**Kick-off: six-axis tabletop arm with two-finger gripper**

University labs and robotics teams need a small arm for teaching, research and recording training data. They run the machines themselves and pay for repairs, so a technician should be able to change any joint's drive with hand tools, and most spares should fit several joints. We plan 2,000 arms a year.

What the arm must do:

- Carry 1.5 kg in the gripper at full stretch. Reach is 626.75 mm from the shoulder axis to the tool flange.
- Turn through at least 270° at the base. Base, shoulder and elbow reach at least 150°/s, and the wrist axes 200°/s.
- Return to a taught point within 0.1 mm.
- Open the gripper to 70 mm, and press with 40 N a finger anywhere in its stroke.
- Let a user teach it by hand, with the control within reach of the guiding hand.
- If it is stopped or loses power while loaded, it may sink, but it must not fall freely.

What it must fit:

- Total mass 4.7 kg with the gripper, as one person carries it between benches.
- Four M5 bench bolts on a 70 mm square. Cables apart, the foot stays within 110 x 100 mm.
- 24 V DC, 120 W for the arm, and a CAN connection. There is no room for a control cabinet.
- Indoor benches, protected to IP22.

Our shop turns, mills and assembles. Our suppliers cover forging, castings of every kind, extrusion, sheet work, plastics and rubber moulding, sintering, gear cutting, heat treatment, printing and circuit boards.

**Design reasoning**

**What full stretch asks of the joints**

1. **Load case.** The gripped load sits 218 mm beyond the wrist centre, or 285 + 251 + 218 = 754 mm from the shoulder. The payload alone asks 1.5 × 9.81 × 0.754 = 11.1 N m there. Links, drives and gripper bring this to an estimated 25 N m. The elbow sees about 12.6 N m, J5 about 4.3, and J4 as much once the wrist is bent sideways. These totals are still to be tested.

**Seven drives from one family**

2. **A motor and gear on every axis.** Direct drive loses: 25 N m is 54 times what the 41 mm motor gives (0.46 N m). A belt to the elbow, on a pulley as large as the 62 mm drum, would pull 12.6 / 0.031 = 406 N and add a tensioner and another kind of spare. I use self-contained 56 mm modules, the seventh driving the gripper.

3. **Planetary gears inside the motor.** A strain-wave gear has less backlash, but one for 25 N m doesn't fit the stator's 29 mm bore. Two planetary stages are slim enough, though the second reaches out in front, and give 20:1. At the shoulder that yields only 0.46 × 20 = 9.2 N m, so J1 to J3 get a third stage in front, for 95:1. The wrist keeps 20:1. With 95:1 at 225°/s, its motor would generate 22.4 V and leave too little of the 24 V supply.

4. **Two motor lengths.** Holding 25 N m takes 25 / (95 × 0.06) = 4.4 A before gear losses. That heats the long winding (0.25 ohm) by 4.8 W and the short one (0.4 ohm) by 7.7 W. J2, J4 and J5 ask the most of their motors while holding, so they get the long one.

| Axis | Static need, N m | Rated / peak, N m | Speed |
|---|---|---|---|
| J1 | none on a level bench | 17.2 / 41.6 | 180°/s |
| J2 | 25 | 27.6 / 41.6 | 195°/s |
| J3 | 12.6 | 17.2 / 41.6 | 180°/s |
| J4 | 4.3 | 4.8 / 7.3 | 225°/s |
| J5 | 4.3 | 4.8 / 7.3 | 225°/s |
| J6 | small with a centred load | 3.0 / 7.3 | 225°/s |

   The drivers' current limits set these ratings. At full speed J2's motor generates 323 rad/s × 0.06 = 19.4 V, which leaves 4.6 V to drive current.

5. **Gears.** At J2's rated torque each tooth contact on the last sun carries 27.6 / 4.75 / 3 / 0.0048 = 404 N over a 10 mm face. Suns and planets are therefore case-hardened 16MnCr5. The rings are 42CrMo4, broached as sold, so no quench warps them. The intermediate carriers float, so that three planets share the load.

**Keeping the joints stiff**

6. **Output bearings.** Each output turns in a 30 x 41 x 5 mm crossed-roller bearing. J2 and J3 also run on an idler bearing in the opposite cheek of a fork. J1 has no second cheek, so a 40 x 60 mm needle thrust bearing under the saddle shares its tilting moment. A shim 0.01 to 0.02 mm thicker than the measured gap loads it.

7. **Links.** The upper arm and forearm are A380 die-castings, each split lengthwise, with 2.4 mm walls and 2° of draft. Milling such thin shells from solid would turn most of each block into chips, 8,000 times a year. A straight tube would need separate forks and an offset piece. The elbow stands 52 mm above the beam's centreline, so the folded forearm lies over the beam, whose top is at 22 mm.

**A gripper on the same drive**

8. **Crank and links.** A lead screw would need another motor and gear. Here a module turns a crank of 26 mm radius, and two links move the fingers along one MGN7 rail. At mid-stroke 2.5 / (2 × 0.026) = 48 N reaches each finger before friction. With two rubber pads, 1.5 kg needs friction of 14.7 / 80 = 0.18.

**One lead through six moving joints**

9. **Electronics.** Each module has its own driver board, so one flat lead with power and CAN chains J2 to the gripper. J1 has a short lead of its own. The main board stands in a bulge behind the pedestal, which replaces a cabinet.

10. **Lead and stops.** The lead loops outside at J1 and the wrist, coils in the shoulder hub and winds round the elbow. Hard stops act 3° beyond the range at J1 and J4, and J6 has the same stop track as J4. They keep an overrun from pulling the lead taut. The motor wires pass the rotor through holes in the case wall.

11. **Teaching.** The button sits in the neck between J5 and J6, where the guiding hand holds the arm. Encoders on both motor and output remove the need for homing.

**Making**

- Turned 6061: cases, lids, retainers, drums, hubs, collar, neck and column. Output flanges are 7075.
- Milled 6061: saddle, end plates, bracket, crossbar and crank.
- Laser-cut: base plate, panel, links and steel jaws.
- Die-cast and machined: four link halves.
- Hobbed: suns and planets. Broached: rings.
- Moulded with draft: ABS shell and caps, PA6 lead clips, PA6-GF30 fingers.
- Bought: frameless motors, bearings, encoders, rail, connectors, grommets, button, dowels and screws.

**Assembly**

1. Shrink the first ring into the warmed case. Add stator, rotor, gears, output bearing and retainer, then the board and lid.
2. Screw the column with J1 to the base plate. Add panel and main board, plug in J1, and lower the shell.
3. Fit shim, thrust bearing and saddle, then the shoulder drum with J2.
4. Screw one forearm half to J3 and bond the elbow stub in, with the flats of its collar at the screws. Add J4, close the second half and stick on the strips.
5. Close the upper arm round the forearm. Then bond the elbow's idler bearing in, so that it sets itself on J3's axis. Couple the leads, and fit caps and strips.
6. Add the wrist modules, gripper and lead clips. Store the zeros and test.

For service, J5, J6 and the gripper's module come off with hex keys. J1 and J2 come out once the upper arm is opened, and J3 and J4 once the forearm is opened too.

**Check against the brief**

The model that follows lacks the brakes and the drags at J1, J4 and J5; these, the gripper's end angle, the trial of a new J3, the spare drives and the open question of mass hold up its release.

- **Reach:** met; 285.03 + 250.75 + 91 = 626.78 mm.
- **Payload:** to be tested with the brakes' mass and the drags. Without them, J2, J4 and J5 have only about a tenth in hand.
- **Base turn:** met, 308°.
- **Speeds:** to be tested under load, within 120 W; the settings are 180 to 225°/s.
- **Repeatability:** missed at J1, and at J4 and J5 when the hand hangs down; else to be tested. Backlash is an estimated 0.2° a joint, and J1 has no gravity to take it up. The result rests on the output encoders and on approaching from one side. J1's play alone is 0.0035 × 754 = 2.6 mm at the load, so J1 needs a friction drag. So do J4 and J5, which a hanging hand leaves unloaded (0.0035 × 218 = 0.8 mm each). The drags' places and their cost to the reserves have to be worked out, and their strength set by test.
- **Gripper opening:** met at nominal size only. The crank shuts the fingers at 42.2°, and as much the other way would give only 69.9 mm. It therefore opens to 42.5°, for 2 × (26 sin 42.5° + 37.5 − 20) = 70.1 mm. The spare 0.1 mm doesn't cover the tolerances of links and fingers, so the end angle has to be worked out with them.
- **Grip force:** to be tested. Before friction, 40 N a finger takes 2 × 40 × 0.0196 = 1.57 N m at the closed end and 2 × 40 × 0.026 = 2.08 N m at mid-stroke. The limits there are 1.9 and 2.5 N m, so friction may take a sixth. The motor has torque left to raise them if it takes more.
- **Mass:** missed; an estimated 5.1 kg, 9 % over. Seven complete drives are the price of common spares. Would 5.1 kg plus brakes and drags be acceptable?
- **Bolts and foot:** met; 5.4 mm holes on a 70 mm square, in a foot of 95 x 80 mm.
- **Supply:** met; 24 V, CAN and 120 W. J2 alone can deliver 27.6 × 3.4 = 94 W, so the controller limits the total draw to 120 W, or 5 A, which slows the hardest moves.
- **No cabinet:** met; the main board is in the pedestal, the drivers in their modules.
- **Hand teaching:** button position met; guiding force to be tested.
- **Stop under load:** to be tested; the drivers should let the shoulder sink at about 13°/s. Holding the load is missed: the gripper's driver shorts its motor too, which ends the grip, so its brake must also close at a stop.
- **Power loss:** missed. There are no brakes, and the motors wake the drivers only at about 70°/s, when the load moves at 1.22 × 0.754 = 0.9 m/s; the wrist's 20:1 needs 70 × 95 / 20 = 333°/s. A driver reset, or more than 10 A, also releases its joint. Users must park the arm before switching off. J2 to J5 and the gripper need spring-applied brakes that close at any power loss, reset or overcurrent. Their room has to be worked out, and their mass cuts the reserves of J2, J4 and J5.
- **IP22:** to be tested; the plug windows in the wrist are the weak places, and need covers if water reaches a board.
- **Repair:** to be tested at J3. The heads of its output screws begin 13.5 − 3.4 = 10.1 mm from the axis, and a round collar of 11 mm radius on the bonded stub would hold them in. Six flats, 10.0 mm from the axis, let them out; whether the bonded bearing then suits a new J3 must be tried. All drives come out with hand tools, though J1 to J4 then need new adhesive strips or discs over the screws. A new J1 also needs its thrust gap measured and its shim chosen again.
- **Common spares:** met for parts; two case lengths and two motors serve seven drives. Complete drives also differ in dowels, stop pins or lid; how one spare could suit several joints has to be worked out.

design.py (build123d, millimetres) builds the pieces and their assembly, and ends with product, the parts list, where each made piece names the folder of its shop programs. Part 1 of 4:

FILE: design.py
"""Six-axis tabletop arm with a two-finger gripper: 626.75 mm reach, 1.5 kg payload, 24 V, CAN."""

from functools import cache
from math import acos, asin, atan2, cos, degrees, hypot, pi, radians, sin, sqrt, tan
from typing import NamedTuple

from build123d import *


# ---------------------------------------------------------------- Axes
SHOULDER_HEIGHT = 123
UPPER_LENGTH = 285.03
UPPER_CRANK = 10.5  # the elbow stands this many degrees above the beam
UPPER_FOLDED = 7.78  # rise of the upper arm and of the forearm at the controller's zero
FORE_FOLDED = 5
FORE_LENGTH = 250.75
FORE_OFFSET = 21.98
WRIST_LENGTH = 91
POSE = {"J1": 0, "J2": 34.5, "J3": -57.5, "J4": 0, "J5": 82, "J6": 6}
LIMITS = {"J1": (-154, 154), "J2": (0, 195), "J3": (-175, 0), "J4": (-106, 106), "J5": (-75, 82), "J6": (-100, 100)}
SPEEDS = {"J1": 180, "J2": 195, "J3": 180, "J4": 225, "J5": 225, "J6": 225, "grip": 180}
# N m, rated and peak, as each driver limits its current. The gripper's give 48 and 50 N a finger at mid-stroke before friction, and are lowered by the crank's angle, to 1.9 and 1.95 at the ends
TORQUES = {"J1": (17.2, 41.6), "J2": (27.6, 41.6), "J3": (17.2, 41.6), "J4": (4.8, 7.3), "J5": (4.8, 7.3), "J6": (3.0, 7.3), "grip": (2.5, 2.6)}

# ---------------------------------------------------------------- Fits and standard parts
SLIP = 0.02  # off a spigot's radius
BARREL_SLIP = 0.06  # round a module, in what holds it
CRADLE_GAP = 0.3  # under the shoulder drum, which stands on its end plates: clears its lowest screw's head
ELBOW_SLIP = 0.03  # round J3, which its drum sets in line with the upper arm
SELF_SET = 0.15  # round the elbow's idler bearing: epoxy fills it, and cures with the arm screwed shut, so that the bearing stays on J3's own axis
TIGHT, SHRUNK, SNUG = 0.015, 0.044, 0.006  # on a radius: what is pressed in, the first ring in its warmed case, an m6 dowel
JOURNAL_FIT, FLOAT = 0.003, 0.008  # on a radius: one ring of a thin bearing is lightly pressed, and the other floats
BOND = 0.012  # off the radius of a seat that takes retaining compound
CLAMP_GAP = 0.2  # stays open under retainer and flange, so that their screws clamp the output bearing's rings at any width
EDGE, BORE_EDGE = 0.3, 0.2  # lead-ins
PITCH = {2: 0.4, 2.5: 0.45, 3: 0.5, 4: 0.7, 12: 1}  # ISO metric
CLEAR = {2: 2.4, 2.5: 2.9, 3: 3.4, 4: 4.5}
CAP_HEAD = {2: 3.8, 2.5: 4.5, 3: 5.5}  # ISO 4762
BUTTON_HEAD = {2.5: (4.7, 1.4), 3: (5.7, 1.65), 4: (7.6, 2.2)}  # ISO 7380
SUNK_HEAD = 2.24  # ISO 10642, times the thread's diameter
HEX_KEY = {2: 1.5, 2.5: 2, 3: 2.5, 4: 3}
DOWEL, SEAM_DOWEL = 4, 3  # in the drives' flanges, and between the halves of a link
DOWEL_PLAY, PIN_PLAY = 0.05, 0.02  # in the reamed hole that slips over a dowel, and over a planet's pin
DOWEL_SEAT = DOWEL + DOWEL_PLAY
CLOSE_ZONE, WIDE_ZONE = 0.02, 0.04  # in which a pin's hole lies: in a small machined piece, and in a link's long casting
PIN_GRIP, CUP_GRIP = 0.02, 0.01  # on a diameter: a pin that is pressed in, and a planet's bearing in its N6 bore
CLINCH_HOLE = 4.2  # for an M3 self-clinching nut
ROTOR_BEARING = (8, 12, 2.5)  # MR128: bore, outside, width
OUTPUT_BEARING = (30, 41, 5)  # crossed rollers
IDLER_BEARING = (20, 27, 4)  # 6704
EAR_BEARING = (35, 44, 5)  # 6707
LINK_BEARING = (3, 8, 4)  # 693ZZ
THRUST_BEARING, THRUST_WASHER = (40, 60, 7.5), 1  # AXK 4060 under an AS washer, on a thick LS washer that bridges the column's screws
THRUST_SHIM = 0.5  # chosen from 0.3 to 0.7, in steps of 0.01, to be 0.01 to 0.02 thicker than the gap as measured
SHEAR_PIN, PIN_EDGE = (3.2, 5, 6.5), 0.2  # a hollow m6 dowel round an M3 screw
HUB_BUSH = (12, 14, 10)  # keeps the lead off the metal
FLAT_LEAD, LEAD_GRIP, GRIP_HOLE = (5, 2.1), (6, 5), 1.5  # what grips the bus lead: its slot; its length and height; the slot's height in it
BUS, PHASE, SIGNAL, STRAND = 2, 1.4, 1.4, 0.8  # across a lead: the bus, 0.5 mm2 in PTFE, an encoder's five cores, a thin pair

# ---------------------------------------------------------------- Drive module: z runs from the lid's seam to the output
MODULE_R = 28
BARREL_R = MODULE_R + BARREL_SLIP
ROOM_R = 23.5
SHORT_CASE = 39
SECOND_STAGE = 13
LONG_CASE = SHORT_CASE + SECOND_STAGE
WEB = (24.5, 27.5)
LID_DEPTH, LID_FLOOR, LID_SPIGOT = 9, 3, 1
LID_ROOM_R, LID_BOSS_R, LID_PILOT_R = 22.3, 3.5, 13  # a finger reaches the inner sockets through the pilot
LID_MOUNT_R, LID_SCREW_R = 19, 25.4
WINDOW, VENT = (15, 5), 8  # for the plugs: wide, deep; the narrower one on the gripper
RETAINER_R, RETAINER_BORE_R, RETAINER_THICK = 26.5, 18.5, 5
MOUNT_R = 23.5
RETAINER_SCREW_R, RETAINER_WELL = 23, (5.3, 3)  # counterbores for M2.5: across, deep
FLANGE_R, FLANGE_PROUD, FLANGE_HOLE_R = 18, 1, 13.5
RACE_SHOULDER_R = 16.5
CARRIER_SPIGOT, CARRIER_SCREW_R, CARRIER_CLOCK = 1.5, 8, 60
LEAD_R, LEAD_WAY = 25.75, 2.5  # the leads pass the rotor inside the case's wall, in holes of this size
PHASE_ANGLE, PHASE_PITCH, SIGNAL_ANGLE, SIGNAL_R = 90, 7.5, -75, 24.5  # a hole for each phase, and one for encoder and thermistor
RECESS_R = 26  # a groove beyond the rotor's rim opens these holes to the winding
SIDE_SCREWS = (6, 17.5)  # on the short case, on the window's side
DRUM_SCREW_Z, DRUM_SCREW_ANGLE = 42.5, 75
KEY_PINS, KEY_DEPTH, KEY_ANGLE = (36.5, 43.5), 5.2, 167  # two dowels in the long case pass the elbow's torque to a slot in its drum
STATOR, STATOR_END = (14.5, 20.5), 20.5  # inner and outer radius; its seat
END_TURNS = 1.5
AIR_GAP, CUP_R, CUP_FLOOR, YOKE = 0.25, 23.1, (3.4, 4.6), 1
PLUG_R, PLUG = 13.3, (5.4, 11.4)
SHAFT_END, SUN_BORE_R = 2.8, 2.5
ENCODER_MAGNET, MAGNET_FLOOR = (6, 2), 5
SCALE_BAND, READ_HEAD, READ_GAP, HEAD_CORNER = 4, (7, 6, 3.8), 0.3, 1.5  # output encoder: the scale's width; its head, long, wide and high; the air between them
BOARD_R, BOARD_THICK = 22, 1.2
PLUG_OUT = 2.5  # by which a plug stands out of its socket
PUSH_TAB = (7.8, 2.3, 4.5)  # beside the lead, brings a window's plug within a finger's reach: long; from and to below the board
TORQUE_CONSTANT = 0.06  # N m/A and V s/rad of both motors: J2 takes 19.4 V at its full speed, and 8.5 A at its peak


class Motor(NamedTuple):
    """A frameless set: the names of its parts, the height of its stack, its rated torque in N m, its rated power in W, and its winding in ohms."""

    stator: str
    rotor: str
    stack: float
    rated: float
    watts: int
    ohms: float


SHORT_MOTOR, LONG_MOTOR = Motor("Stator", "Rotor", 10, 0.33, 100, 0.4), Motor("Long stator", "Long rotor", 14, 0.46, 140, 0.25)
LONG_MOTORS = ("J2", "J4", "J5")


class Socket(NamedTuple):
    """A side-entry socket under the driver board: its body, the middle of its mouth, and the way that the mouth looks."""

    kind: str
    long: float
    wide: float
    high: float
    at: tuple
    facing: float

    @property
    def place(self):
        return Pos(*self.at) * Rot(0, 0, self.facing - 180)


WINDOW_SOCKET, PILOT_SOCKET = (Socket("Bus", 7.6, 12, 2, (x, 0), 180) for x in (-19.7, 10.5))  # Pico-Lock 2.0, 4 contacts
MOTOR_SOCKET = Socket("Motor", 7.6, 16, 2, (0, -10.5), 90)  # Pico-Lock 2.0, 6 contacts
SENSOR_SOCKET, BUTTON_SOCKET = Socket("Sensor", 4.3, 9, 2.9, (-3.5, 12.5), -90), Socket("Button", 4.3, 5, 2.9, (5.6, 12.5), -90)  # JST SH
LINE_SOCKET = Socket("Line", 9, 10, 3.2, (0, 0), 0)  # parts a bus lead that runs through closed bores


class Stage(NamedTuple):
    """A planetary stage with three planets. Bearing: bore, outside and width of what each runs on."""

    name: str
    module: float
    sun: int
    planet: int
    ring: int
    z: float
    face: float
    bearing: tuple
    pin_length: float

    @property
    def orbit(self):
        return self.module * (self.sun + self.planet) / 2

    @property
    def ratio(self):
        return 1 + self.ring / self.sun


INPUT = Stage("Input", module=0.3, sun=28, planet=29, ring=86, z=11.9, face=3, bearing=(2, 6, 3), pin_length=5.8)  # 692ZZ; it shares the first ring
FIRST = Stage("First", module=0.3, sun=22, planet=32, ring=86, z=18, face=7, bearing=(3, 6.5, 6), pin_length=10.5)  # HK 0306; 20 : 1 with the input stage
SECOND = Stage("Second", module=0.4, sun=24, planet=33, ring=90, z=29.8, face=10, bearing=(6, 10, 9), pin_length=16.5)  # HK 0609; 95 : 1 with both
PRESSURE_ANGLE, BACKLASH = 25, 0.01  # off each wheel's teeth
PIN_HEAD, END_PLAY, PLANET_GAP = 0.8, 0.2, 0.3  # a needle bearing runs between its pin's head and a hardened washer, which fills the gap
CARRIER_RIM = (18.4, 0.2)  # the long carrier's rim round its pins: its radius, and the gap to the output bearing's seal
FIRST_RING_R, SECOND_RING_R, NOSE_R, INPUT_SHANK_R = 15.5, 20.5, 12, 1.5
RING_PIN, RING_PIN_Z, RING_PIN_TIP = (2.5, 8), 28.9, 19.3  # three cross pins, over which the second ring's notches drop

# ---------------------------------------------------------------- Base
PLATE = (95, 80, 4)
PLATE_X, BOLT_X, BOLT_SQUARE, BOLT_HOLE = -5.5, -3, 70, 5.4
PEDESTAL_R, PEDESTAL_TOP = 36.4, 87
PEDESTAL_WALL = 2.2
PEDESTAL_DRAFT = 0.6  # the walls lean in, to leave the mould
BULGE_BACK, BULGE_HALF, BULGE_TOP, BULGE_BLEND = -51.8, 29.5, 86, 12
ZERO_MARK = (1.5, 8, 0.8)  # J1's index on pedestal and saddle: wide, long, deep
COLUMN_R, COLUMN_FOOT_R, COLUMN_SCREW_R, COLUMN_SEAT = 31, 33.8, 31, 0.5
J1_CLOCK = 30  # turns the column's window clear of the panel
COLUMN_HEAD_R, COLUMN_HEAD = 33.1, (78, 82.5)  # centres the pedestal's shell, and carries J1's stop: its radius; from, to
STOP_OVERRUN, STOP_GAP = 3, 0.4  # a lug under the saddle meets one on the column so many degrees past J1's range; the air round it
PANEL, CORNER = (40, 71, 5), 3
PANEL_X, PANEL_OPENING = -48.8, (36, 31)
SOCKET_AT, LAMP_AT, PORT_AT = (-8, 12), (9, 8), (9, 22)  # on the panel
SOCKET_D, SOCKET_BODY, PORT_D = 12, 10, 7
SHELL_SCREWS = [(-8, 66), (8, 66)]
MAIN_BOARD, MAIN_BOARD_AT, MAIN_BOARD_HOLES, SPACER = (40, 42, 1.6), 50, (33, 35), 3
GAP_PAD, GAP_PAD_AT = (18, 17, 2.5), (0, -3.5)  # leads the brake resistors' heat to the panel

# ---------------------------------------------------------------- Shoulder and elbow drums: z runs across the arm, toward the drives' outputs
DRUM_R, DRUM_HALF, END_PLATE = 31, 33.5, 3.5
SADDLE = (88, 100)
SADDLE_NOSE, SADDLE_ROUND, FOOT_HALF = 36, 11, 20.8
SADDLE_RELIEF = [(22.5, 100), (29, 93), (38, 90.8)]  # for the upper arm at full swing
REST_PAD, REST_PAD_ARC = (14, 3), (112, 40)  # takes the folded arm at J2's zero: wide, thick; its start and span on the saddle's tail
LEAD_SLOT = ((-10, 21), (-40, 14), 94.2, 7)  # from, to, floor, width
FOOT_SCREW = (16.8, 92)
SADDLE_HALF = DRUM_HALF - 0.2  # the end plates bear on the saddle by their feet alone
FOOT_PAD, FOOT_PIN_DEPTH = (20.2, 2.5), 3  # each plate's foot is thicker inward, and let into the saddle: half its width, its height; its pins' length in it
DRIVE_BORE_R, IDLER_BORE_R, BOSS_R = 19.5, 11.5, 19
SHOULDER_CLOCK, ELBOW_CLOCK = 71, 157  # how the modules are turned in their drums
EAR_R, EAR_TOP, EAR_LIP = 30.5, 37.5, 2
ELBOW_FLOOR, LAND_R, BOSS_BORE_R, STUB_R = 30, 18.5, 8, 8  # the lead winds between the elbow drum's floor and the idler ear
FLOOR_SLOT = ((-6, 0), (-24, 0), LEAD_SLOT[3])
PLATE_NOTCH = (62, 15, 2.5)  # angle, width, depth

# ---------------------------------------------------------------- Upper arm: x runs along the beam to the shoulder
WALL, STOCK = 2.4, 0.4
DRAFT = 2  # top and bottom fall away from the seam, to leave the die
ELBOW = (-UPPER_LENGTH * cos(radians(UPPER_CRANK)), UPPER_LENGTH * sin(radians(UPPER_CRANK)))
BEAM_HALF, BEAM_SIDE, KEEL_SIDE = 22, 21, 12
CHEEK = (38, 44)
SHOULDER_R, ELBOW_R = 32, 30.5
FLARE, CROTCH_R = (45.5, 67), 42
CROTCH_WALL, CROTCH_NOTCH = 1.8, (7, 5)  # the lead is laid into a notch at the seam
CRANK_FOOT, CRANK_TOP, KEEL = (-216.5, BEAM_HALF), (-237.5, 41.5), (-236, -BEAM_HALF)
CRANK_SIDE, FACET_LOW = 28, (-226, 8)
CRANK_COVE = (8, 18.2)  # between beam and crank: its radius, and half its width
CHEEK_TIP, CHEEK_HEEL = (-232.5, 15), (-287.5, 14.5)
UPPER_BLENDS = [(1.2, [(32, 0, 44), (-53, 21, 31), (-45, 0, 44), (-55, -21, 29), (-150, -22, 12), (-258, -7, 20), (-236, -22, 6)]), (3, [(-140, -5, 21)]),
                (1, [(-227, 30, 24)]), (1, [(-217, 2, 25)]), (1, [(-229, 12, 36)]), (1.2, [(-280, 82, 44)])]
UPPER_STRIP = [(-197, 14.5), (-189.5, -3.5), (-79.5, -3.5), (-79.5, 14.5)]
STRIP_THICK = 0.5
UPPER_SCREWS = [(x, 5.5) for x in (-184, -152, -120, -88)]
UPPER_PINS = [(-238, -8), (-66, -9)]
CAP_INSET, CAP_WALL, CAP_LOW, CAP_HIGH = 2.3, 1.4, 2, 3.5
CAP_TAIL_R, CAP_DISC_R = 42.5, 18.8
CAP_FIELD, CAP_SINK = (33, 39.5, 13), 0.25  # the sunk field on the shoulder cap's tail: its radii and half its length
CAP_POCKET_R, CAP_SCREW_R, CAP_BOSS_R = 25.3, 16, 3.2  # three screws under each cap's disc
CHEEK_CLOCK = 60  # the cap's screws lie between the cheek's dowels
ELBOW_ROOM_R, CAP_DIMPLE = 33, [(6, -29.3), (36.5, -30.5), (29.5, -7.5)]
LEAD_HOLE, LEAD_HOLE_R = (-34.5, 0), 6.2  # under the shoulder's cap; the lead's socket passes it
LINE_POCKET = (-20.5, 41)  # that socket lies beside the hole: where its pocket begins, and its floor

# ---------------------------------------------------------------- Forearm: x runs from the elbow toward the wrist
ROOT_SIDE, ROOT_R, ROOT_FLARE = 39.5, 34, (43, 65)
ROOT_TIP, ROOT_TOP, ROOT_CHIN, NECK_CHIN = (11, 32.3), (58, 39.5), (31, -11.5), (65, 4.5)
NECK_SIDE, NECK_FACE, NECK_FLAT = (21, 15), (10, 7.5), 14.8  # at the root and at the cone
CHIN_COVE = (15, 13.5)
CONE = (142, 154.5, 163)
FORE_BLENDS = [(1.2, [(40, 16, 40), (38, 36, 29), (48, -2, 34), (59, 2, 21), (37, -7, 40), (20, 32, 40)]), (1.5, [(100, 13, 18), (100, 31, 18)]), (1.5, [(100, 6, 12), (100, 38, 12)]),
               (2.5, [(154, 22, 28)]), (3, [(143, 22, 15), (144, 11, 12), (144, 33, 12), (143, 7, 5), (143, 37, 5)])]
FORE_STRIP = [(64.5, 27.8), (69, 16.7), (130.5, 17.7), (130.5, 26.3)]
FORE_SCREWS, SPINE_SCREWS = (76,), (100, 124)
SPINE_SADDLES, SADDLE_RIB = (100, 139), 4  # ribs whose milled grooves hold the spine
FORE_PINS = [(58, 6.2), (147.5, 37)]
SPINE_R, SPINE_BORE_R, SPINE_LENGTH = 10, 5.5, 68  # a plug passes its bore

# ---------------------------------------------------------------- Wrist
HUB_R, HUB_THICK, HUB_SCREW_Z, REGISTER = 22.5, 7, 3.6, 0.6
HUB_SCREWS = (0, 90, 180, 285)  # one stands off its quarter, so that collar and gripper fit one way only
STOP_PIN, STOP_PIN_R, STOP_PIN_IN = (3, 6), 20.8, 4  # a dowel in the retainer stops the hub before the lead's loop is taut: its size, its circle, its length in the hole
STOP_PIN_ANGLES = {"J4": 180, "J6": 135}  # the retainer has a hole for either joint
TRACK_ANGLE, TRACK_PLAY = -30, 0.3  # the dowel runs in a track under the hub: its middle, and the air round the dowel
COLLAR_END, COLLAR_CHIN, COLLAR_GAP = 20, 30, 0.5
J5_SEAM = -14
BRACKET_TOP, BRACKET_R, BRACKET_HALF, BRACKET_BEVEL = 29.5, 26.8, 16.5, 2.2
BRACKET_SCREWS = [(35.5, -6.5), (35.5, 6.5)]
COVER_HIGH, COVER_FLAT_R, COVER_END, COVER_SKIRT, COVER_LEAN = 6, 21, 45, 0.8, 38
COVER_SCREWS = [(-6.4, 20.5), (39, 11.9), (39, -11.9)]
NECK_START, BUTTON_FLAT, BUTTON_AT, BUTTON_D = 22, 23.7, 33.5, 12
CLIP_HALF, CLIP_FOOT, CLIP_WALL, CLIP_SQUEEZE = 5.5, (3.8, 2), 1.3, 0.1  # a lead's clip: half its width; its foot, beyond the screw and thick; off each side of its grip
COLLAR_CLIP_Z = 3.2
DISC_THICK, DISC_HOLE = 2, 12  # closes J5's lid; a plug passes its hole
DISC_SCALLOP = (6, 2.5)  # keeps the disc's rim clear of the lead from the collar's clip: its radius and depth

# ---------------------------------------------------------------- Gripper: z runs from the module's front to the fingertips
BAR_HALF, BAR_END, BAR_TAPER, BAR_BLOCK, BAR = 72.5, 9, 63, 66.6, (-4.5, 3)
BAR_SHOULDER, TAB = (12, 29.5), (9, 39.5)
GRIP_CLOCK = 180  # the module's socket lies on the side of the wrist's
RAIL, RAIL_Z, RAIL_PITCH = (7, 4.8), 9, 15  # MGN7 guide
RAIL_SEAT = 7.2  # across the slots that take the rail's ends
CARRIAGE, CARRIAGE_HOLES, CARRIAGE_AT = (30.8, 17, 8), (13, 12), 15.7  # MGN7H carriage, which bears 4.8 N m
CRANK_R, CRANK_HUB_R, CRANK_Z, CRANK_SHUT, CRANK_SWING = 26, 17.8, (3.5, 7.5), -42.2, 42.5  # the fingers meet at one end, and stand 70.1 apart at the other
LINK_LENGTH, LINK_THICK, LINK_EYE_R = 37.5, 2.5, 5.5
PIVOT = (20, 20)  # from the gripping face, and from the rail
JAW_THICK, JAW_WEB, SHIM, STROKE = 2, 10.5, 0.5, 35.1
FINGER_EDGE = [(6, 27), (35, 15.8), (68.5, 9.7)]  # along the finger; half its width
FINGER_BACK = [(6, 25), (35, 13.2), (68.5, 5.2)]  # along the finger; its thickness with the pad
FINGER_ROOT, FINGER_POCKET, FINGER_DRAFT, PAD = 3.8, (60, 11.3), 0.6, 1
FINGER_RAMP = [(40, 4), (58, 7.1)]  # the pocket's floor runs out into the solid tip
FINGER_BLEND, FINGER_TIP_R = 6, 2.5
FINGER_CORE = [(0, (12.8, 25), (2.8, 23)), (31, (13.1, 15), (3.2, 12.6))]  # hollows each wing from the root: along the finger, across, and from the pad's face


# ================================================================ Features that many pieces share
UP, DOWN = (0, 0, 1), (0, 0, -1)
ON_FLOOR = (Align.CENTER, Align.CENTER, Align.MIN)


def around(r, count, start=0):
    return [polar(r, start + k * 360 / count) for k in range(count)]


def turn_points(points, angle):
    return [tuple(Vector(p).rotate(Axis.Z, angle))[:2] for p in points]


def corners(width, height, centre=(0, 0)):
    return [(centre[0] + a * width / 2, centre[1] + b * height / 2) for a in (-1, 1) for b in (-1, 1)]


def broken(profile):
    """The corners of an outline; a third number chamfers that corner."""
    points = []
    for before, (r, z, *size), after in zip([profile[-1], *profile], profile, [*profile[1:], profile[0]]):
        if not size:
            points.append((r, z))
        for other in (before, after) if size else ():
            step = size[0] / hypot(other[0] - r, other[1] - z)
            points.append((r + (other[0] - r) * step, z + (other[1] - z) * step))
    return points


def outline(points):
    """A face within these corners, which looks up whichever way round they run."""
    turn = sum(a[0] * b[1] - b[0] * a[1] for a, b in zip(points, [*points[1:], points[0]]))
    return Face(Wire.make_polygon(points if turn > 0 else points[::-1]))


def turned(profile, mode=Mode.ADD):
    """Revolves (radius, z) corners about Z."""
    return revolve(Plane.XZ * outline(broken(profile)), Axis.Z, mode=mode)


def band(inner, outer, low, high):
    return [(inner, low), (outer, low), (outer, high), (inner, high)]


def raised(face, low, high, taper=0, mode=Mode.ADD):
    """Extrudes a sketch from one height to another; a taper narrows it on the way."""
    prism = Solid.extrude(Pos(0, 0, low) * face, (0, 0, high - low))
    if taper:
        sides = [f for f in prism.faces() if f.bounding_box().size.Z > 0.01]
        prism = prism.draft(sides, Plane((0, 0, low), z_dir=(0, 0, high - low)), taper)
    return add(prism, mode=mode)


def sunk(face, high, low, taper=0, mode=Mode.SUBTRACT):
    """A pocket from above; a taper narrows it toward its floor."""
    return raised(face, high, low, taper, mode)


def facet(a, b, c, wall=0):
    """Takes off all that lies above the plane through three points, lowered by a wall."""
    normal = (Vector(b) - Vector(a)).cross(Vector(c) - Vector(a)).normalized()
    normal = normal if normal.Z > 0 else -normal
    split(bisect_by=Plane(Vector(a) - normal * wall, z_dir=normal), keep=Keep.BOTTOM)


def blend(part, blends):
    """Rounds edges of a part that is being built; each is picked by a point beside it."""
    for radius, points in blends:
        fillet([part.edges().sort_by_distance(p)[0] for p in points], radius)


def inset(face, by):
    smaller = Face(face.outer_wire().offset_2d(-by, kind=Kind.INTERSECTION)) if by else face
    return smaller if smaller.normal_at().Z > 0 else -smaller


def disc(r, centre=(0, 0)):
    return Face(Wire.make_circle(r, Plane(centre)))


def rounded(points, radius):
    face = outline(points)
    return face.fillet_2d(radius, face.vertices())


def slot(start, end, width):
    length, angle = hypot(end[0] - start[0], end[1] - start[1]), degrees(atan2(end[1] - start[1], end[0] - start[0]))
    with BuildSketch() as shape, Locations(((start[0] + end[0]) / 2, (start[1] + end[1]) / 2)):
        SlotCenterToCenter(length, width, rotation=angle)
    return shape.face()


class Bore(NamedTuple):
    """A drilled hole: its mouth, its way into the metal, and what follows the drill."""

    at: tuple
    along: tuple
    d: float
    depth: float
    blind: bool = False
    tap: float = 0
    thread: float = 0
    sink: float = 0
    reamed: bool = False
    flat: bool = False

    @property
    def place(self):
        return Location(Plane(self.at, z_dir=-Vector(self.along)))


def on_face(points, z, along=DOWN):
    return [((x, y, z), along) for x, y in points]


def on_rim(r, z, angles):
    return [((*polar(r, a), z), (*polar(1, a + 180), 0)) for a in angles]


def plain(spots, d, depth, **more):
    return [Bore(at, along, d, depth, **more) for at, along in spots]


def tapped(spots, size, thread, through=False, spare=4):
    """Spare: the pitches that are drilled beyond a blind thread."""
    depth = thread if through else thread + spare * PITCH[size]
    return plain(spots, size - PITCH[size], depth, blind=not through, tap=size, thread=thread)


def countersunk(spots, size, depth):
    return plain(spots, CLEAR[size], depth, sink=SUNK_HEAD * size)


def drill(holes):
    cutters = []
    for h in holes:
        r = h.d / 2
        side = [(h.tap / 2, 0), (h.tap / 2, -h.thread)] if h.tap else [(h.sink / 2, 0), (r, r - h.sink / 2)] if h.sink else [(r, 0)]
        if not h.tap or h.blind:
            side += [(r, -h.thread)] * bool(h.tap) + [(r, -h.depth)]
        point = r * tan(radians(31)) * (h.blind and not h.flat)
        cutters.append(h.place * Solid.revolve(Plane.XZ * outline([(0, 0), *side, (0, -h.depth - point)]), 360, Axis.Z))
    add(cutters, mode=Mode.SUBTRACT)


def teeth(module, count, top=1, inner=False):
    """An involute wheel with a tooth on +X, its tips top modules high; inner: the opening of a ring, with a gap on +X."""
    pitch, angle = module * count / 2, radians(PRESSURE_ANGLE)
    base = pitch * cos(angle)
    low, high = (pitch + module * k for k in (-1 if inner else -1.25, top))
    involute = lambda a: tan(a) - a
    thick = module * pi / 2 + (BACKLASH if inner else -BACKLASH)
    half = lambda r: degrees(thick / (2 * pitch) + involute(angle) - involute(acos(min(base / r, 1))))
    foot = low if inner else low + 0.3 * module
    radii, edges = (foot, (max(foot, base) + 2 * high) / 3 - (high - foot) / 5, high), []
    for k in range(count):
        rise, fall = ([polar(r, k * 360 / count + way * half(r)) for r in radii] for way in (-1, 1))
        root = [fall[0], polar(low, (k + 0.5) * 360 / count), polar(foot, (k + 1) * 360 / count - half(foot))]
        edges += [Edge.make_three_point_arc(*rise), Edge.make_line(rise[2], fall[2]), Edge.make_three_point_arc(*fall[::-1])]
        edges += [Edge.make_line(root[0], root[2]) if inner else Edge.make_three_point_arc(*root)]
    return Face(Wire(edges))


# ================================================================ Outer forms. With a wall, each gives the room inside.
@cache
def pedestal_form(wall=0):
    lean, high = tan(radians(PEDESTAL_DRAFT)), PEDESTAL_TOP - PLATE[2]
    half, crown = BULGE_HALF - wall, BULGE_TOP - PLATE[2] - wall
    spring = crown - half + 0.6
    with BuildPart() as form:
        with BuildSketch(Plane.YZ):
            with BuildLine():
                left, right = Line((-half, 0), (lean * spring - half, spring)), Line((half, 0), (half - lean * spring, spring))
                TangentArc(left @ 1, right @ 1, tangent=left % 1)
                Line(left @ 0, right @ 0)
            make_face()
        extrude(amount=BULGE_BACK - 5)
        facet((BULGE_BACK + wall, 0, 0), (BULGE_BACK + wall, 1, 0), (BULGE_BACK + wall + lean, 0, 1))
        Cone(PEDESTAL_R - wall, PEDESTAL_R - wall - lean * 2 * high, 2 * high, align=ON_FLOOR)
        fillet([e for e in form.edges() if e.geom_type != GeomType.CIRCLE and -40 < e.center().X < -10 and e.center().Z > 1 and abs(hypot(e.center().X, e.center().Y) + lean * e.center().Z - PEDESTAL_R + wall) < 0.01], BULGE_BLEND + wall)
        split(bisect_by=Plane.XY.offset(high - wall), keep=Keep.BOTTOM)
        if not wall:
            fillet([e for e in form.edges() if e.bounding_box().max.X < BULGE_BACK + 2 and e.center().Z > 1], 2)
    return form.part


def tangent_point(centre, r, point, way):
    dx, dy = point[0] - centre[0], point[1] - centre[1]
    x, y = polar(r, degrees(atan2(dy, dx) + way * acos(r / hypot(dx, dy))))
    return centre[0] + x, centre[1] + y


@cache
def elbow_outline():
    """The teardrop of an elbow cheek."""
    front, back = tangent_point(ELBOW, ELBOW_R, CHEEK_TIP, 1), tangent_point(ELBOW, ELBOW_R, CHEEK_HEEL, -1)
    with BuildSketch() as cheek:
        with BuildLine():
            Polyline(back, CHEEK_HEEL, CHEEK_TIP, front)
            ThreePointArc(front, (ELBOW[0], ELBOW[1] + ELBOW_R), back)
        make_face()
    return cheek.face()


def keyhole(r, half, length, blend):
    """A disc with a tail along +X, blended into it."""
    with BuildSketch() as shape:
        Circle(r)
        Rectangle(length, 2 * half, align=(Align.MIN, Align.CENTER))
        fillet([v for v in shape.vertices() if abs(abs(v.Y) - half) < 1e-3 and v.X < r], blend)
    return shape.face()


def cove(ends, corner, radius, high):
    """Blends the inside corner between two drafted faces of a half, which run toward these ends."""
    ways = [(Vector(end) - Vector(corner)).normalized() * radius for end in ends]
    face = inset(outline([tuple(Vector(corner) + way)[:2] for way in (ways[0], Vector(), ways[1], -(ways[0] + ways[1]).normalized() * radius)]), SLIP)
    return raised(face.fillet_2d(radius, face.vertices().sort_by_distance(corner)[:1]), 0, high, DRAFT)


@cache
def upper_form(wall=0):
    """Half of the upper arm, with its forks still filled."""
    lean, top, rim = tan(radians(DRAFT)), CHEEK[0] if wall else CHEEK[1], wall / cos(radians(DRAFT))
    bevel = [(0, -BEAM_HALF + lean * KEEL_SIDE, KEEL_SIDE), (1, -BEAM_HALF + lean * KEEL_SIDE, KEEL_SIDE), (*FACET_LOW, CRANK_SIDE)]
    knee = bevel[0][1] + (FACET_LOW[1] - bevel[0][1]) * (BEAM_SIDE - KEEL_SIDE) / (CRANK_SIDE - KEEL_SIDE)
    slant = (FACET_LOW[0] - CRANK_TOP[0]) / (CRANK_TOP[1] - FACET_LOW[1])
    ridge = [(*FACET_LOW, CRANK_SIDE), (*CRANK_TOP, CRANK_SIDE)]
    heel = (CHEEK_HEEL[0] - 2.6, CHEEK_HEEL[1] - 0.5)
    side = inset(outline([CRANK_FOOT, CRANK_TOP, (ELBOW[0] + 5, CRANK_TOP[1]), heel, KEEL, (CRANK_FOOT[0] + slant * 2 * BEAM_HALF, -BEAM_HALF)]), rim)
    with BuildPart() as crank:
        raised(side, 0, top, DRAFT)
        facet(*bevel, wall)
        facet(*ridge, (CRANK_FOOT[0] - 1.5, CRANK_FOOT[1], BEAM_SIDE), wall)
    with BuildPart() as cheek_foot:
        raised(side, 0, top, DRAFT)
        facet(*ridge, (CHEEK_TIP[0] - 0.3, CHEEK_TIP[1], CHEEK[1]), wall)
        facet(ridge[0], (0, FACET_LOW[1], CRANK_SIDE), (*CHEEK_TIP, CHEEK[1]), wall)
    with BuildPart() as flare:
        raised(inset(Rot(0, 0, 180) * keyhole(SHOULDER_R + lean * CHEEK[0], BEAM_HALF, 90, 25), rim), 0, top, DRAFT)
        slope, back = (FLARE[1] - FLARE[0]) / (CHEEK[1] - BEAM_SIDE), wall * 1.4
        turned([(0, 0), (FLARE[1] + slope * BEAM_SIDE - back, 0), (FLARE[0] - slope - back, CHEEK[1] + 1), (0, CHEEK[1] + 1)], Mode.INTERSECT)
    section = inset(outline([(BEAM_HALF + 9 * lean, -9), (BEAM_HALF - lean * BEAM_SIDE, BEAM_SIDE), (knee, BEAM_SIDE), bevel[0][1:], (-BEAM_HALF - 9 * lean, -9)]), wall)
    section = section.fillet_2d(1 if wall else 2.5, section.vertices().group_by(Axis.Y)[-1].sort_by(Axis.X)[-1:])
    with BuildPart() as form:
        extrude(Plane.YZ.offset(-FLARE[0]) * section, CRANK_FOOT[0] + FLARE[0] - 6, dir=(1, 0, 0))
        split(bisect_by=Plane.XY)
        add([crank.part, cheek_foot.part, flare.part])
        if not wall:
            raised(inset(elbow_outline(), -lean * CHEEK[1]), 0, top, DRAFT)
            blend(form, UPPER_BLENDS)
            cove((CRANK_TOP, (0, BEAM_HALF)), CRANK_FOOT, *CRANK_COVE)
    return form.part


def neck_side(x):
    """Half the forearm's width at x."""
    return NECK_SIDE[0] + (NECK_SIDE[1] - NECK_SIDE[0]) * (x - ROOT_TOP[0]) / (CONE[0] - ROOT_TOP[0])


@cache
def fore_form(wall=0):
    """Half of the forearm, before the drum's room is taken out."""
    y, end = FORE_OFFSET, CONE[0] + 6
    side = inset(outline([ROOT_TIP, (8, 18), (18, -7), ROOT_CHIN, NECK_CHIN, (end + wall, y - NECK_SIDE[1]), (end + wall, y + NECK_SIDE[1]), ROOT_TOP]), wall)
    with BuildPart() as root:
        raised(side, 0, ROOT_SIDE - wall, DRAFT)
        slope, back = (ROOT_FLARE[1] - ROOT_FLARE[0]) / (ROOT_SIDE - NECK_FLAT), wall * 1.35
        turned([(0, 0), (ROOT_FLARE[1] + slope * NECK_FLAT - back, 0), (ROOT_FLARE[0] - slope - back, ROOT_SIDE + 1), (0, ROOT_SIDE + 1)], Mode.INTERSECT)
    with BuildPart() as form:
        raised(side, 0, ROOT_SIDE, DRAFT)
        facet((ROOT_TOP[0], 0, NECK_SIDE[0]), (ROOT_TOP[0], 1, NECK_SIDE[0]), (CONE[0], 0, NECK_SIDE[1]), wall)
        for way in (1, -1):
            facet((ROOT_TOP[0], y + way * NECK_FACE[0], NECK_SIDE[0]), (CONE[0], y + way * NECK_FACE[1], NECK_SIDE[1]), (NECK_CHIN[0], y + way * (y - NECK_CHIN[1]), NECK_FLAT), wall)
        add(root.part)
        r, shift = MODULE_R - wall, wall * 0.4
        cone = outline([(CONE[0] - 2 + shift, 0), (CONE[0] - 2 + shift, NECK_SIDE[1] - 1.5 - wall), (CONE[1] + shift, r), (CONE[2] + 3, r), (CONE[2] + 3, 0)])
        revolve(Pos(0, y) * cone, Axis((0, y, 0), (1, 0, 0)), 180)
        if not wall:
            blend(form, FORE_BLENDS)
            cove((ROOT_CHIN, (end, y - NECK_SIDE[1])), NECK_CHIN, *CHIN_COVE)
    return form.part


def upper_strip_outline():
    return rounded(UPPER_STRIP, 2.5)


def forearm_strip_outline():
    return rounded(FORE_STRIP, 2)


@cache
def shoulder_cap_outline():
    with BuildSketch() as cap:
        add(Rot(0, 0, 180) * keyhole(SHOULDER_R - CAP_INSET, BEAM_HALF - CAP_INSET - 1.5, 60, 25 + CAP_INSET))
        Circle(CAP_TAIL_R, mode=Mode.INTERSECT)
        fillet([v for v in cap.vertices() if v.X < -30 and abs(hypot(v.X, v.Y) - CAP_TAIL_R) < 1e-3 and abs(v.Y) > 1], 5)
    return cap.face()


@cache
def elbow_cap_outline():
    face = Pos(-ELBOW[0], -ELBOW[1]) * inset(elbow_outline(), CAP_INSET)
    return face.fillet_2d(6.5, face.vertices().sort_by(Axis.Y)[:2])


def cap_form(shape, r):
    """A low lid with a raised ring round a dished middle."""
    with BuildPart() as form:
        raised(shape, 0, CAP_LOW, 3)
        fillet(form.edges().group_by(Axis.Z)[-1], 0.9)
        turned([(r - 9.2, CAP_LOW), (r - 1.1, CAP_LOW), (r - 3, CAP_HIGH), (r - 6.7, CAP_HIGH)])
    return form.part


@cache
def cover_form(wall=0):
    rim = inset(keyhole(BRACKET_R - BRACKET_BEVEL, BRACKET_HALF - BRACKET_BEVEL, COVER_END, 10 + BRACKET_BEVEL), wall / cos(radians(COVER_LEAN)))
    with BuildPart() as form:
        raised(rim, 0, COVER_SKIRT, 3)
        raised(inset(rim, COVER_SKIRT * tan(radians(3))), COVER_SKIRT, COVER_HIGH - wall, COVER_LEAN)
        turned([(0, 0), (COVER_END + 8, 0), (COVER_END + 8, 1.9 - wall), (COVER_FLAT_R, COVER_HIGH - wall), (0, COVER_HIGH - wall)], Mode.INTERSECT)
    return form.part


@cache
def finger_outline(root=0):
    with BuildSketch() as plan:
        with BuildLine():
            Polyline((root, 0), (root, FINGER_EDGE[0][1]), FINGER_EDGE[0])
            ThreePointArc(*FINGER_EDGE)
            Line(FINGER_EDGE[2], (FINGER_EDGE[2][0], 0))
            mirror(about=Plane.XZ)
        make_face()
        for x, radius in ((FINGER_EDGE[0][0], FINGER_BLEND), (FINGER_EDGE[2][0], FINGER_TIP_R)):
            fillet([v for v in plan.vertices() if abs(v.X - x) < 1e-3 and abs(v.Y) > 1], radius)
    return plan.face()


@cache
def finger_form():
    """x runs from the root to the tip, z from the pad's face to the back."""
    with BuildPart() as form:
        raised(finger_outline(-1), PAD, FINGER_BACK[0][1], 1)
        split(bisect_by=Plane.YZ)
        with BuildSketch(Plane.XZ):
            with BuildLine():
                back = ThreePointArc(*FINGER_BACK)
                Polyline(back @ 1, ((back @ 1).X + 1, (back @ 1).Y), ((back @ 1).X + 1, 30), ((back @ 0).X, 30), back @ 0)
            make_face()
        extrude(amount=30, both=True, mode=Mode.SUBTRACT)
        blend(form, [(FINGER_BLEND, [(FINGER_BACK[0][0], 0, FINGER_BACK[0][1])]), (1.2, [(*FINGER_EDGE[1], FINGER_BACK[1][1])])])
    return form.part


# ================================================================ Drive module
def race(length):
    """Where the output bearing's back lies."""
    return length - RETAINER_THICK - OUTPUT_BEARING[2]


def case_seat(length):
    return length - RETAINER_THICK - CLAMP_GAP


def case_profile(length):
    """In the long case the second ring is the output bearing's shoulder."""
    seat, race_r = case_seat(length), OUTPUT_BEARING[1] / 2
    shoulder = [(race_r, WEB[1])] if length > SHORT_CASE else [(race_r, race(length)), (race_r - 1.5, race(length), EDGE), (race_r - 1.5, WEB[1])]
    return [(ROOM_R, 0, EDGE), (MODULE_R, 0, EDGE), (MODULE_R, length, EDGE), (RETAINER_R, length, EDGE), (RETAINER_R, seat), (race_r, seat, EDGE), *shoulder,
            (FIRST_RING_R, WEB[1]), (FIRST_RING_R, WEB[0], EDGE), (ROOM_R, WEB[0])]


MOUNT_POINTS, RETAINER_POINTS = around(MOUNT_R, 6, 30), around(RETAINER_SCREW_R, 3)
LID_POINTS, LID_MOUNT_POINTS = around(LID_SCREW_R, 4, 45), around(LID_MOUNT_R, 4, 45)
FLANGE_POINTS, DOWEL_POINTS = around(FLANGE_HOLE_R, 6, 30), around(FLANGE_HOLE_R, 3)
CARRIER_POINTS = around(CARRIER_SCREW_R, 3, 60)
DRUM_SCREW_ANGLES = [DRUM_SCREW_ANGLE + k * 120 for k in range(3)]
RING_PIN_HOLES = plain(on_rim(MODULE_R, RING_PIN_Z, range(0, 360, 120)), RING_PIN[0] - PIN_GRIP, MODULE_R - SECOND_RING_R + 0.1, reamed=True)
KEY_PIN_HOLES = plain([spot for z in KEY_PINS for spot in on_rim(MODULE_R, z, [KEY_ANGLE])], DOWEL - PIN_GRIP, KEY_DEPTH + 0.6, blind=True, reamed=True)
PHASE_ANGLES = [PHASE_ANGLE + k * PHASE_PITCH for k in (1, 0, -1)]
LEAD_HOLES = plain(on_face([polar(LEAD_R, a) for a in (*PHASE_ANGLES, SIGNAL_ANGLE)], 0, UP), LEAD_WAY, STATOR_END + 1, blind=True)
RECESS = band(ROOM_R, RECESS_R, STATOR_END, WEB[0])
SIDE_HOLES = tapped([spot for z in SIDE_SCREWS for spot in on_rim(MODULE_R, z, [180])], 4, MODULE_R - ROOM_R + 0.5, through=True)

def case_holes(length):
    seat = case_seat(length)
    front = tapped(on_face(MOUNT_POINTS, seat), 3, 6.6, spare=2) + tapped(on_face(RETAINER_POINTS, seat), 2.5, 6.6, spare=2)
    lead = plain(on_face([polar(SIGNAL_R, SIGNAL_ANGLE)], seat), LEAD_WAY, seat - WEB[0] + 0.5) + LEAD_HOLES
    if length > SHORT_CASE:
        side = tapped(on_rim(MODULE_R, DRUM_SCREW_Z, DRUM_SCREW_ANGLES), 3, 3.8) + RING_PIN_HOLES + KEY_PIN_HOLES
    else:
        side = SIDE_HOLES
    return front + lead + tapped(on_face(LID_POINTS, 0, UP), 2, 6) + side


def make_case(length):
    with BuildPart() as case:
        turned(case_profile(length))
        turned(RECESS, Mode.SUBTRACT)
        drill(case_holes(length))
    return case.part


def make_short_case():
    return make_case(SHORT_CASE)


def make_long_case():
    return make_case(LONG_CASE)


LID_INSIDE = LID_FLOOR - LID_DEPTH
LID_PROFILE = [(LID_PILOT_R, -LID_DEPTH, EDGE), (MODULE_R, -LID_DEPTH, EDGE), (MODULE_R, 0, EDGE), (ROOM_R - SLIP, 0), (ROOM_R - SLIP, LID_SPIGOT, EDGE), (LID_ROOM_R, LID_SPIGOT), (LID_ROOM_R, 0), (LID_PILOT_R, 0)]
LID_SEAT = 2.2 - LID_DEPTH
LID_SCREW_HOLES = plain(on_face(LID_POINTS, LID_SEAT, UP), CLEAR[2], -LID_SEAT)
LID_HOLES = plain(on_face(LID_POINTS, -LID_DEPTH, UP), 4.2, LID_DEPTH + LID_SEAT, blind=True, flat=True) + LID_SCREW_HOLES + tapped(on_face(LID_MOUNT_POINTS, -LID_DEPTH, UP), 3, LID_DEPTH, through=True)
SKIRT = LID_INSIDE - HUB_THICK
GRIPPER_LID_PROFILE = [(LID_ROOM_R - 8, LID_INSIDE), (HUB_R, LID_INSIDE), (HUB_R, SKIRT - COLLAR_GAP, EDGE), (MODULE_R, SKIRT - COLLAR_GAP, EDGE), *LID_PROFILE[2:-1], (LID_ROOM_R - 8, 0)]
SKIRT_HOLES = countersunk(on_rim(MODULE_R, SKIRT + HUB_SCREW_Z, [a - GRIP_CLOCK for a in HUB_SCREWS]), 3, MODULE_R - HUB_R + 0.2)
GRIPPER_LID_HOLES = (plain(on_face(LID_POINTS, SKIRT - COLLAR_GAP, UP), 4.2, LID_SEAT - SKIRT + COLLAR_GAP, blind=True, flat=True) + LID_SCREW_HOLES
                     + tapped(on_face(LID_MOUNT_POINTS, 0), 3, -LID_INSIDE, through=True) + SKIRT_HOLES)


@cache
def lid_room():
    """The board's room, which leaves four bosses."""
    with BuildSketch() as room:
        Circle(LID_ROOM_R)
        with PolarLocations(LID_MOUNT_R + 3, 4, 45):
            SlotCenterToCenter(6, 2 * LID_BOSS_R, mode=Mode.SUBTRACT)
        fillet([v for v in room.vertices() if abs(hypot(v.X, v.Y) - LID_ROOM_R) < 1e-3 and abs(v.Y) > 1], 2.2)
    return room.face()


def lead_notches():
    """They take the leads from the case's holes round the board's rim."""
    reach, half = LEAD_R + LEAD_WAY / 2, LEAD_R * sin(radians(PHASE_PITCH)) + LEAD_WAY / 2 + EDGE
    phases = rounded(band(LID_ROOM_R - 4, reach, -half, half), 1.6)
    return [Rot(0, 0, PHASE_ANGLE) * phases, Rot(0, 0, SIGNAL_ANGLE) * slot((LID_ROOM_R - 3, 0), (reach - 1.7, 0), 3.4)]


def lid_windows():
    return outline(band(-2 * MODULE_R, 2 * MODULE_R, -WINDOW[0] / 2, WINDOW[0] / 2))


def gripper_windows():
    with BuildSketch() as windows:
        Rectangle(WINDOW[0], 4 * MODULE_R)
        Rectangle(2 * MODULE_R, WINDOW[0], align=(Align.MAX, Align.CENTER))
        Rectangle(2 * MODULE_R, VENT, align=(Align.MIN, Align.CENTER))
    return windows.face()


def make_back(profile, windows, holes):
    with BuildPart() as lid:
        turned(profile)
        sunk(lid_room(), 0, LID_INSIDE)
        for opening in (windows, *lead_notches()):
            sunk(opening, LID_SPIGOT, -WINDOW[1])
        drill(holes)
    return lid.part


def make_lid():
    return make_back(LID_PROFILE, lid_windows(), LID_HOLES)


def make_gripper_lid():
    return make_back(GRIPPER_LID_PROFILE, gripper_windows(), GRIPPER_LID_HOLES)


RETAINER_PROFILE = [(RETAINER_BORE_R, -RETAINER_THICK, EDGE), (RETAINER_R - SLIP, -RETAINER_THICK, EDGE), (RETAINER_R - SLIP, 0, EDGE), (RETAINER_BORE_R, 0, EDGE)]
RETAINER_SCREW_HOLES = plain(on_face(RETAINER_POINTS, -RETAINER_WELL[1]), CLEAR[2.5], RETAINER_THICK - RETAINER_WELL[1])
RETAINER_HOLES = plain(on_face(RETAINER_POINTS, 0), *RETAINER_WELL, blind=True, flat=True) + RETAINER_SCREW_HOLES + plain(on_face(MOUNT_POINTS, 0), CLEAR[3], RETAINER_THICK)
STOP_PIN_HOLES = {joint: Bore((*polar(STOP_PIN_R, angle), 0), DOWN, STOP_PIN[0] - PIN_GRIP, RETAINER_THICK, reamed=True) for joint, angle in STOP_PIN_ANGLES.items()}
HEAD_FACE, HEAD_FLOOR = FLANGE_R + READ_GAP, READ_HEAD[2] + CLAMP_GAP - RETAINER_THICK


def head_outline(front=HEAD_FACE, play=0):
    half = READ_HEAD[1] / 2 + play
    face = outline(band(front, HEAD_FACE + READ_HEAD[0], -half, half))
    return face.fillet_2d(HEAD_CORNER, face.vertices().group_by(Axis.X)[-1])


def head_pocket():
    """Open to the bore; its back wall sets the head's gap to the scale."""
    return Rot(0, 0, SIGNAL_ANGLE) * head_outline(RETAINER_BORE_R - 2, SLIP)


def make_retainer():
    with BuildPart() as retainer:
        turned(RETAINER_PROFILE)
        raised(head_pocket(), -RETAINER_THICK, HEAD_FLOOR, mode=Mode.SUBTRACT)
        drill([*RETAINER_HOLES, *STOP_PIN_HOLES.values()])
    return retainer.part


RACE_R, FLANGE_SEAT = OUTPUT_BEARING[0] / 2, -FLANGE_PROUD - RETAINER_THICK
FLANGE_BACK = FLANGE_SEAT - OUTPUT_BEARING[2] + CARRIER_SPIGOT + CLAMP_GAP
BAND_TOP = FLANGE_SEAT + SCALE_BAND + CLAMP_GAP
FLANGE_PROFILE = [(0, FLANGE_BACK), (RACE_R, FLANGE_BACK, EDGE), (RACE_R, FLANGE_SEAT), (RACE_SHOULDER_R - SLIP, FLANGE_SEAT, 0.2), (RACE_SHOULDER_R - SLIP, BAND_TOP), (FLANGE_R - SLIP, BAND_TOP), (FLANGE_R - SLIP, 0, 0.2), (0, 0)]
FLANGE_HOLES = (tapped(on_face(FLANGE_POINTS, 0), 3, 6.3, spare=1.6) + plain(on_face(DOWEL_POINTS, 0), DOWEL, 4.5, blind=True, reamed=True)
                + tapped(on_face(around(CARRIER_SCREW_R, 3, 60 + CARRIER_CLOCK), FLANGE_BACK, UP), 3, 7.2, spare=1.6)
                + plain(on_face(around(SECOND.orbit, 3, CARRIER_CLOCK), FLANGE_BACK, UP), SECOND.bearing[0] + PIN_PLAY, 3.8, blind=True, reamed=True))


def make_output_flange():
    with BuildPart() as flange:
        turned(FLANGE_PROFILE)
        drill(FLANGE_HOLES)
    return flange.part


def carrier_face(stage):
    return stage.z + stage.face + PLANET_GAP


def carrier_back(length):
    """The carrier's shoulder and spigot at the output bearing."""
    z = race(length)
    return [(RACE_SHOULDER_R - 0.2, z), (RACE_R, z), (RACE_R, z + CARRIER_SPIGOT, EDGE), (0, z + CARRIER_SPIGOT)]


def carrier_holes(stage, length):
    z = carrier_face(stage)
    thick = carrier_back(length)[-1][1] - z
    return countersunk(on_face(CARRIER_POINTS, z, UP), 3, thick) + plain(on_face(around(stage.orbit, 3), z, UP), stage.bearing[0] - PIN_GRIP, thick, reamed=True)


def sun_spline(stage):
    """A sun's own teeth are its spline in the carrier that drives it."""
    return teeth(stage.module, stage.sun, 1.05, inner=True)


def floating_carrier(face, driven):
    """A disc that only its planets and the next sun centre, so that the planets share the load."""
    bore, back = driven.module * (driven.sun / 2 - 1) - 0.1, driven.z - PLANET_GAP
    return [(bore, face), (NOSE_R, face, 0.2), (NOSE_R, back, 0.2), (bore, back)]


SHORT_CARRIER_PROFILE = [(0, carrier_face(FIRST)), (NOSE_R, carrier_face(FIRST), 0.2), (NOSE_R, WEB[1] + 0.5), (RACE_SHOULDER_R, WEB[1] + 0.5, 0.2),
                         (RACE_SHOULDER_R, race(SHORT_CASE) - 0.2), *carrier_back(SHORT_CASE)]
RIM_TOP = race(LONG_CASE) - CARRIER_RIM[1]
LONG_CARRIER_PROFILE = [(0, carrier_face(SECOND)), (CARRIER_RIM[0], carrier_face(SECOND), 0.2), (CARRIER_RIM[0], RIM_TOP, 0.2), (RACE_SHOULDER_R, RIM_TOP), *carrier_back(LONG_CASE)]
INPUT_BACK, MIDDLE_BACK = FIRST.z - PLANET_GAP, SECOND.z - PLANET_GAP
INPUT_CARRIER_PROFILE, MIDDLE_CARRIER_PROFILE = floating_carrier(carrier_face(INPUT), FIRST), floating_carrier(carrier_face(FIRST), SECOND)
INPUT_CARRIER_HOLES = plain(on_face(around(INPUT.orbit, 3), carrier_face(INPUT), UP), 2 * INPUT_SHANK_R - PIN_GRIP, INPUT_BACK - carrier_face(INPUT), reamed=True)
MIDDLE_CARRIER_HOLES = plain(on_face(around(FIRST.orbit, 3), carrier_face(FIRST), UP), FIRST.bearing[0] - PIN_GRIP, MIDDLE_BACK - carrier_face(FIRST), reamed=True)


def make_short_carrier():
    with BuildPart() as carrier:
        turned(SHORT_CARRIER_PROFILE)
        drill(carrier_holes(FIRST, SHORT_CASE))
    return carrier.part


def make_long_carrier():
    with BuildPart() as carrier:
        turned(LONG_CARRIER_PROFILE)
        drill(carrier_holes(SECOND, LONG_CASE))
    return carrier.part


def make_input_carrier():
    with BuildPart() as carrier:
        turned(INPUT_CARRIER_PROFILE)
        sunk(sun_spline(FIRST), INPUT_BACK, carrier_face(INPUT))
        drill(INPUT_CARRIER_HOLES)
    return carrier.part


def make_middle_carrier():
    with BuildPart() as carrier:
        turned(MIDDLE_CARRIER_PROFILE)
        sunk(sun_spline(SECOND), MIDDLE_BACK, carrier_face(FIRST))
        drill(MIDDLE_CARRIER_HOLES)
    return carrier.part


def ring_bore_r(stage):
    return stage.module * (stage.ring / 2 - 1)


FIRST_RING_PROFILE = [(PLUG_R, PLUG[0], 0.2), (STATOR[0] - SLIP, PLUG[0], 0.2), (STATOR[0] - SLIP, STATOR_END), (FIRST_RING_R + 0.8, STATOR_END), (FIRST_RING_R + 0.8, WEB[0]), (FIRST_RING_R + SHRUNK, WEB[0]),
                      (FIRST_RING_R + SHRUNK, WEB[1], EDGE), (PLUG_R, WEB[1]), (PLUG_R, carrier_face(FIRST)), (ring_bore_r(FIRST), carrier_face(FIRST), 0.2), (ring_bore_r(FIRST), PLUG[1]), (PLUG_R, PLUG[1])]
SECOND_RING_PROFILE = [(ring_bore_r(SECOND), WEB[1]), (SECOND_RING_R - BOND, WEB[1], EDGE), (SECOND_RING_R - BOND, race(LONG_CASE), 0.2), (SECOND_RING_R - 1.1, race(LONG_CASE)),
                       (SECOND_RING_R - 1.1, SECOND.z + SECOND.face), (ring_bore_r(SECOND), SECOND.z + SECOND.face, EDGE)]


def ring_opening(stage):
    return teeth(stage.module, stage.ring, 1.25, inner=True)


def make_ring(stage, profile):
    with BuildPart() as ring:
        turned([(r - 0.1 * (r == ring_bore_r(stage)), *rest) for r, *rest in profile])
        sunk(ring_opening(stage), LONG_CASE, 0)
    return ring.part


def make_first_ring():
    return make_ring(FIRST, FIRST_RING_PROFILE)


RING_NOTCH_FLOOR = RING_PIN_Z + RING_PIN[0] / 2 + 0.1


def ring_notches():
    return [Rot(0, 0, angle) * outline(band(ring_bore_r(SECOND) - 2, SECOND_RING_R + 2, -RING_PIN[0] / 2 - BOND, RING_PIN[0] / 2 + BOND)) for angle in range(0, 360, 120)]


def make_second_ring():
    with BuildPart() as ring:
        add(make_ring(SECOND, SECOND_RING_PROFILE))
        for notch in ring_notches():
            raised(notch, WEB[1], RING_NOTCH_FLOOR, mode=Mode.SUBTRACT)
    return ring.part


class Wheel(NamedTuple):
    module: float
    count: int
    bore_r: float
    width: float

    @property
    def tip_r(self):
        return self.module * (self.count / 2 + 1)


SHAFT_R, SHAFT_TOP, NOSE_TOP = ROTOR_BEARING[0] / 2, PLUG[1] + 0.1, carrier_face(INPUT) - END_PLAY
INPUT_SUN = Wheel(INPUT.module, INPUT.sun, SUN_BORE_R, NOSE_TOP - SHAFT_TOP)
FIRST_SUN, SECOND_SUN = (Wheel(s.module, s.sun, 0, carrier_face(s) - END_PLAY - carrier_face(before)) for before, s in ((INPUT, FIRST), (FIRST, SECOND)))
INPUT_PLANET, FIRST_PLANET, SECOND_PLANET = (Wheel(s.module, s.planet, (s.bearing[1] - CUP_GRIP) / 2, s.face) for s in (INPUT, FIRST, SECOND))


def make_wheel(wheel):
    with BuildPart() as gear:
        raised(teeth(wheel.module, wheel.count), 0, wheel.width)
        if wheel.bore_r:
            r, edge = wheel.bore_r, BORE_EDGE
            turned([(0, 0), (r + edge, 0), (r, edge), (r, wheel.width - edge), (r + edge, wheel.width), (0, wheel.width)], Mode.SUBTRACT)
    return gear.part


def make_input_sun():
    return make_wheel(INPUT_SUN)


def make_first_sun():
    return make_wheel(FIRST_SUN)


def make_second_sun():
    return make_wheel(SECOND_SUN)


def make_input_planet():
    return make_wheel(INPUT_PLANET)


def make_first_planet():
    return make_wheel(FIRST_PLANET)


def make_second_planet():
    return make_wheel(SECOND_PLANET)


def pin_profile(stage):
    """The head lies within the planet and keeps its bearing on, and the shank is the needles' inner race."""
    r, head = stage.bearing[0] / 2, stage.bearing[1] / 2 - 0.4
    return [(0, -PIN_HEAD), (head, -PIN_HEAD, 0.2), (head, 0), (r, 0), (r, stage.pin_length, EDGE), (0, stage.pin_length)]


INPUT_JOURNAL_R = INPUT.bearing[0] / 2 + JOURNAL_FIT
INPUT_PIN_PROFILE = [(0, 0), (INPUT_JOURNAL_R, 0, BORE_EDGE), (INPUT_JOURNAL_R, INPUT.face), (INPUT_SHANK_R, INPUT.face), (INPUT_SHANK_R, INPUT.pin_length, BORE_EDGE), (0, INPUT.pin_length)]


def make_input_pin():
    """Its shank is pressed in flush with the carrier's back, and is the shoulder for the inner ring of a planet's bearing."""
    with BuildPart() as pin:
        turned(INPUT_PIN_PROFILE)
    return pin.part
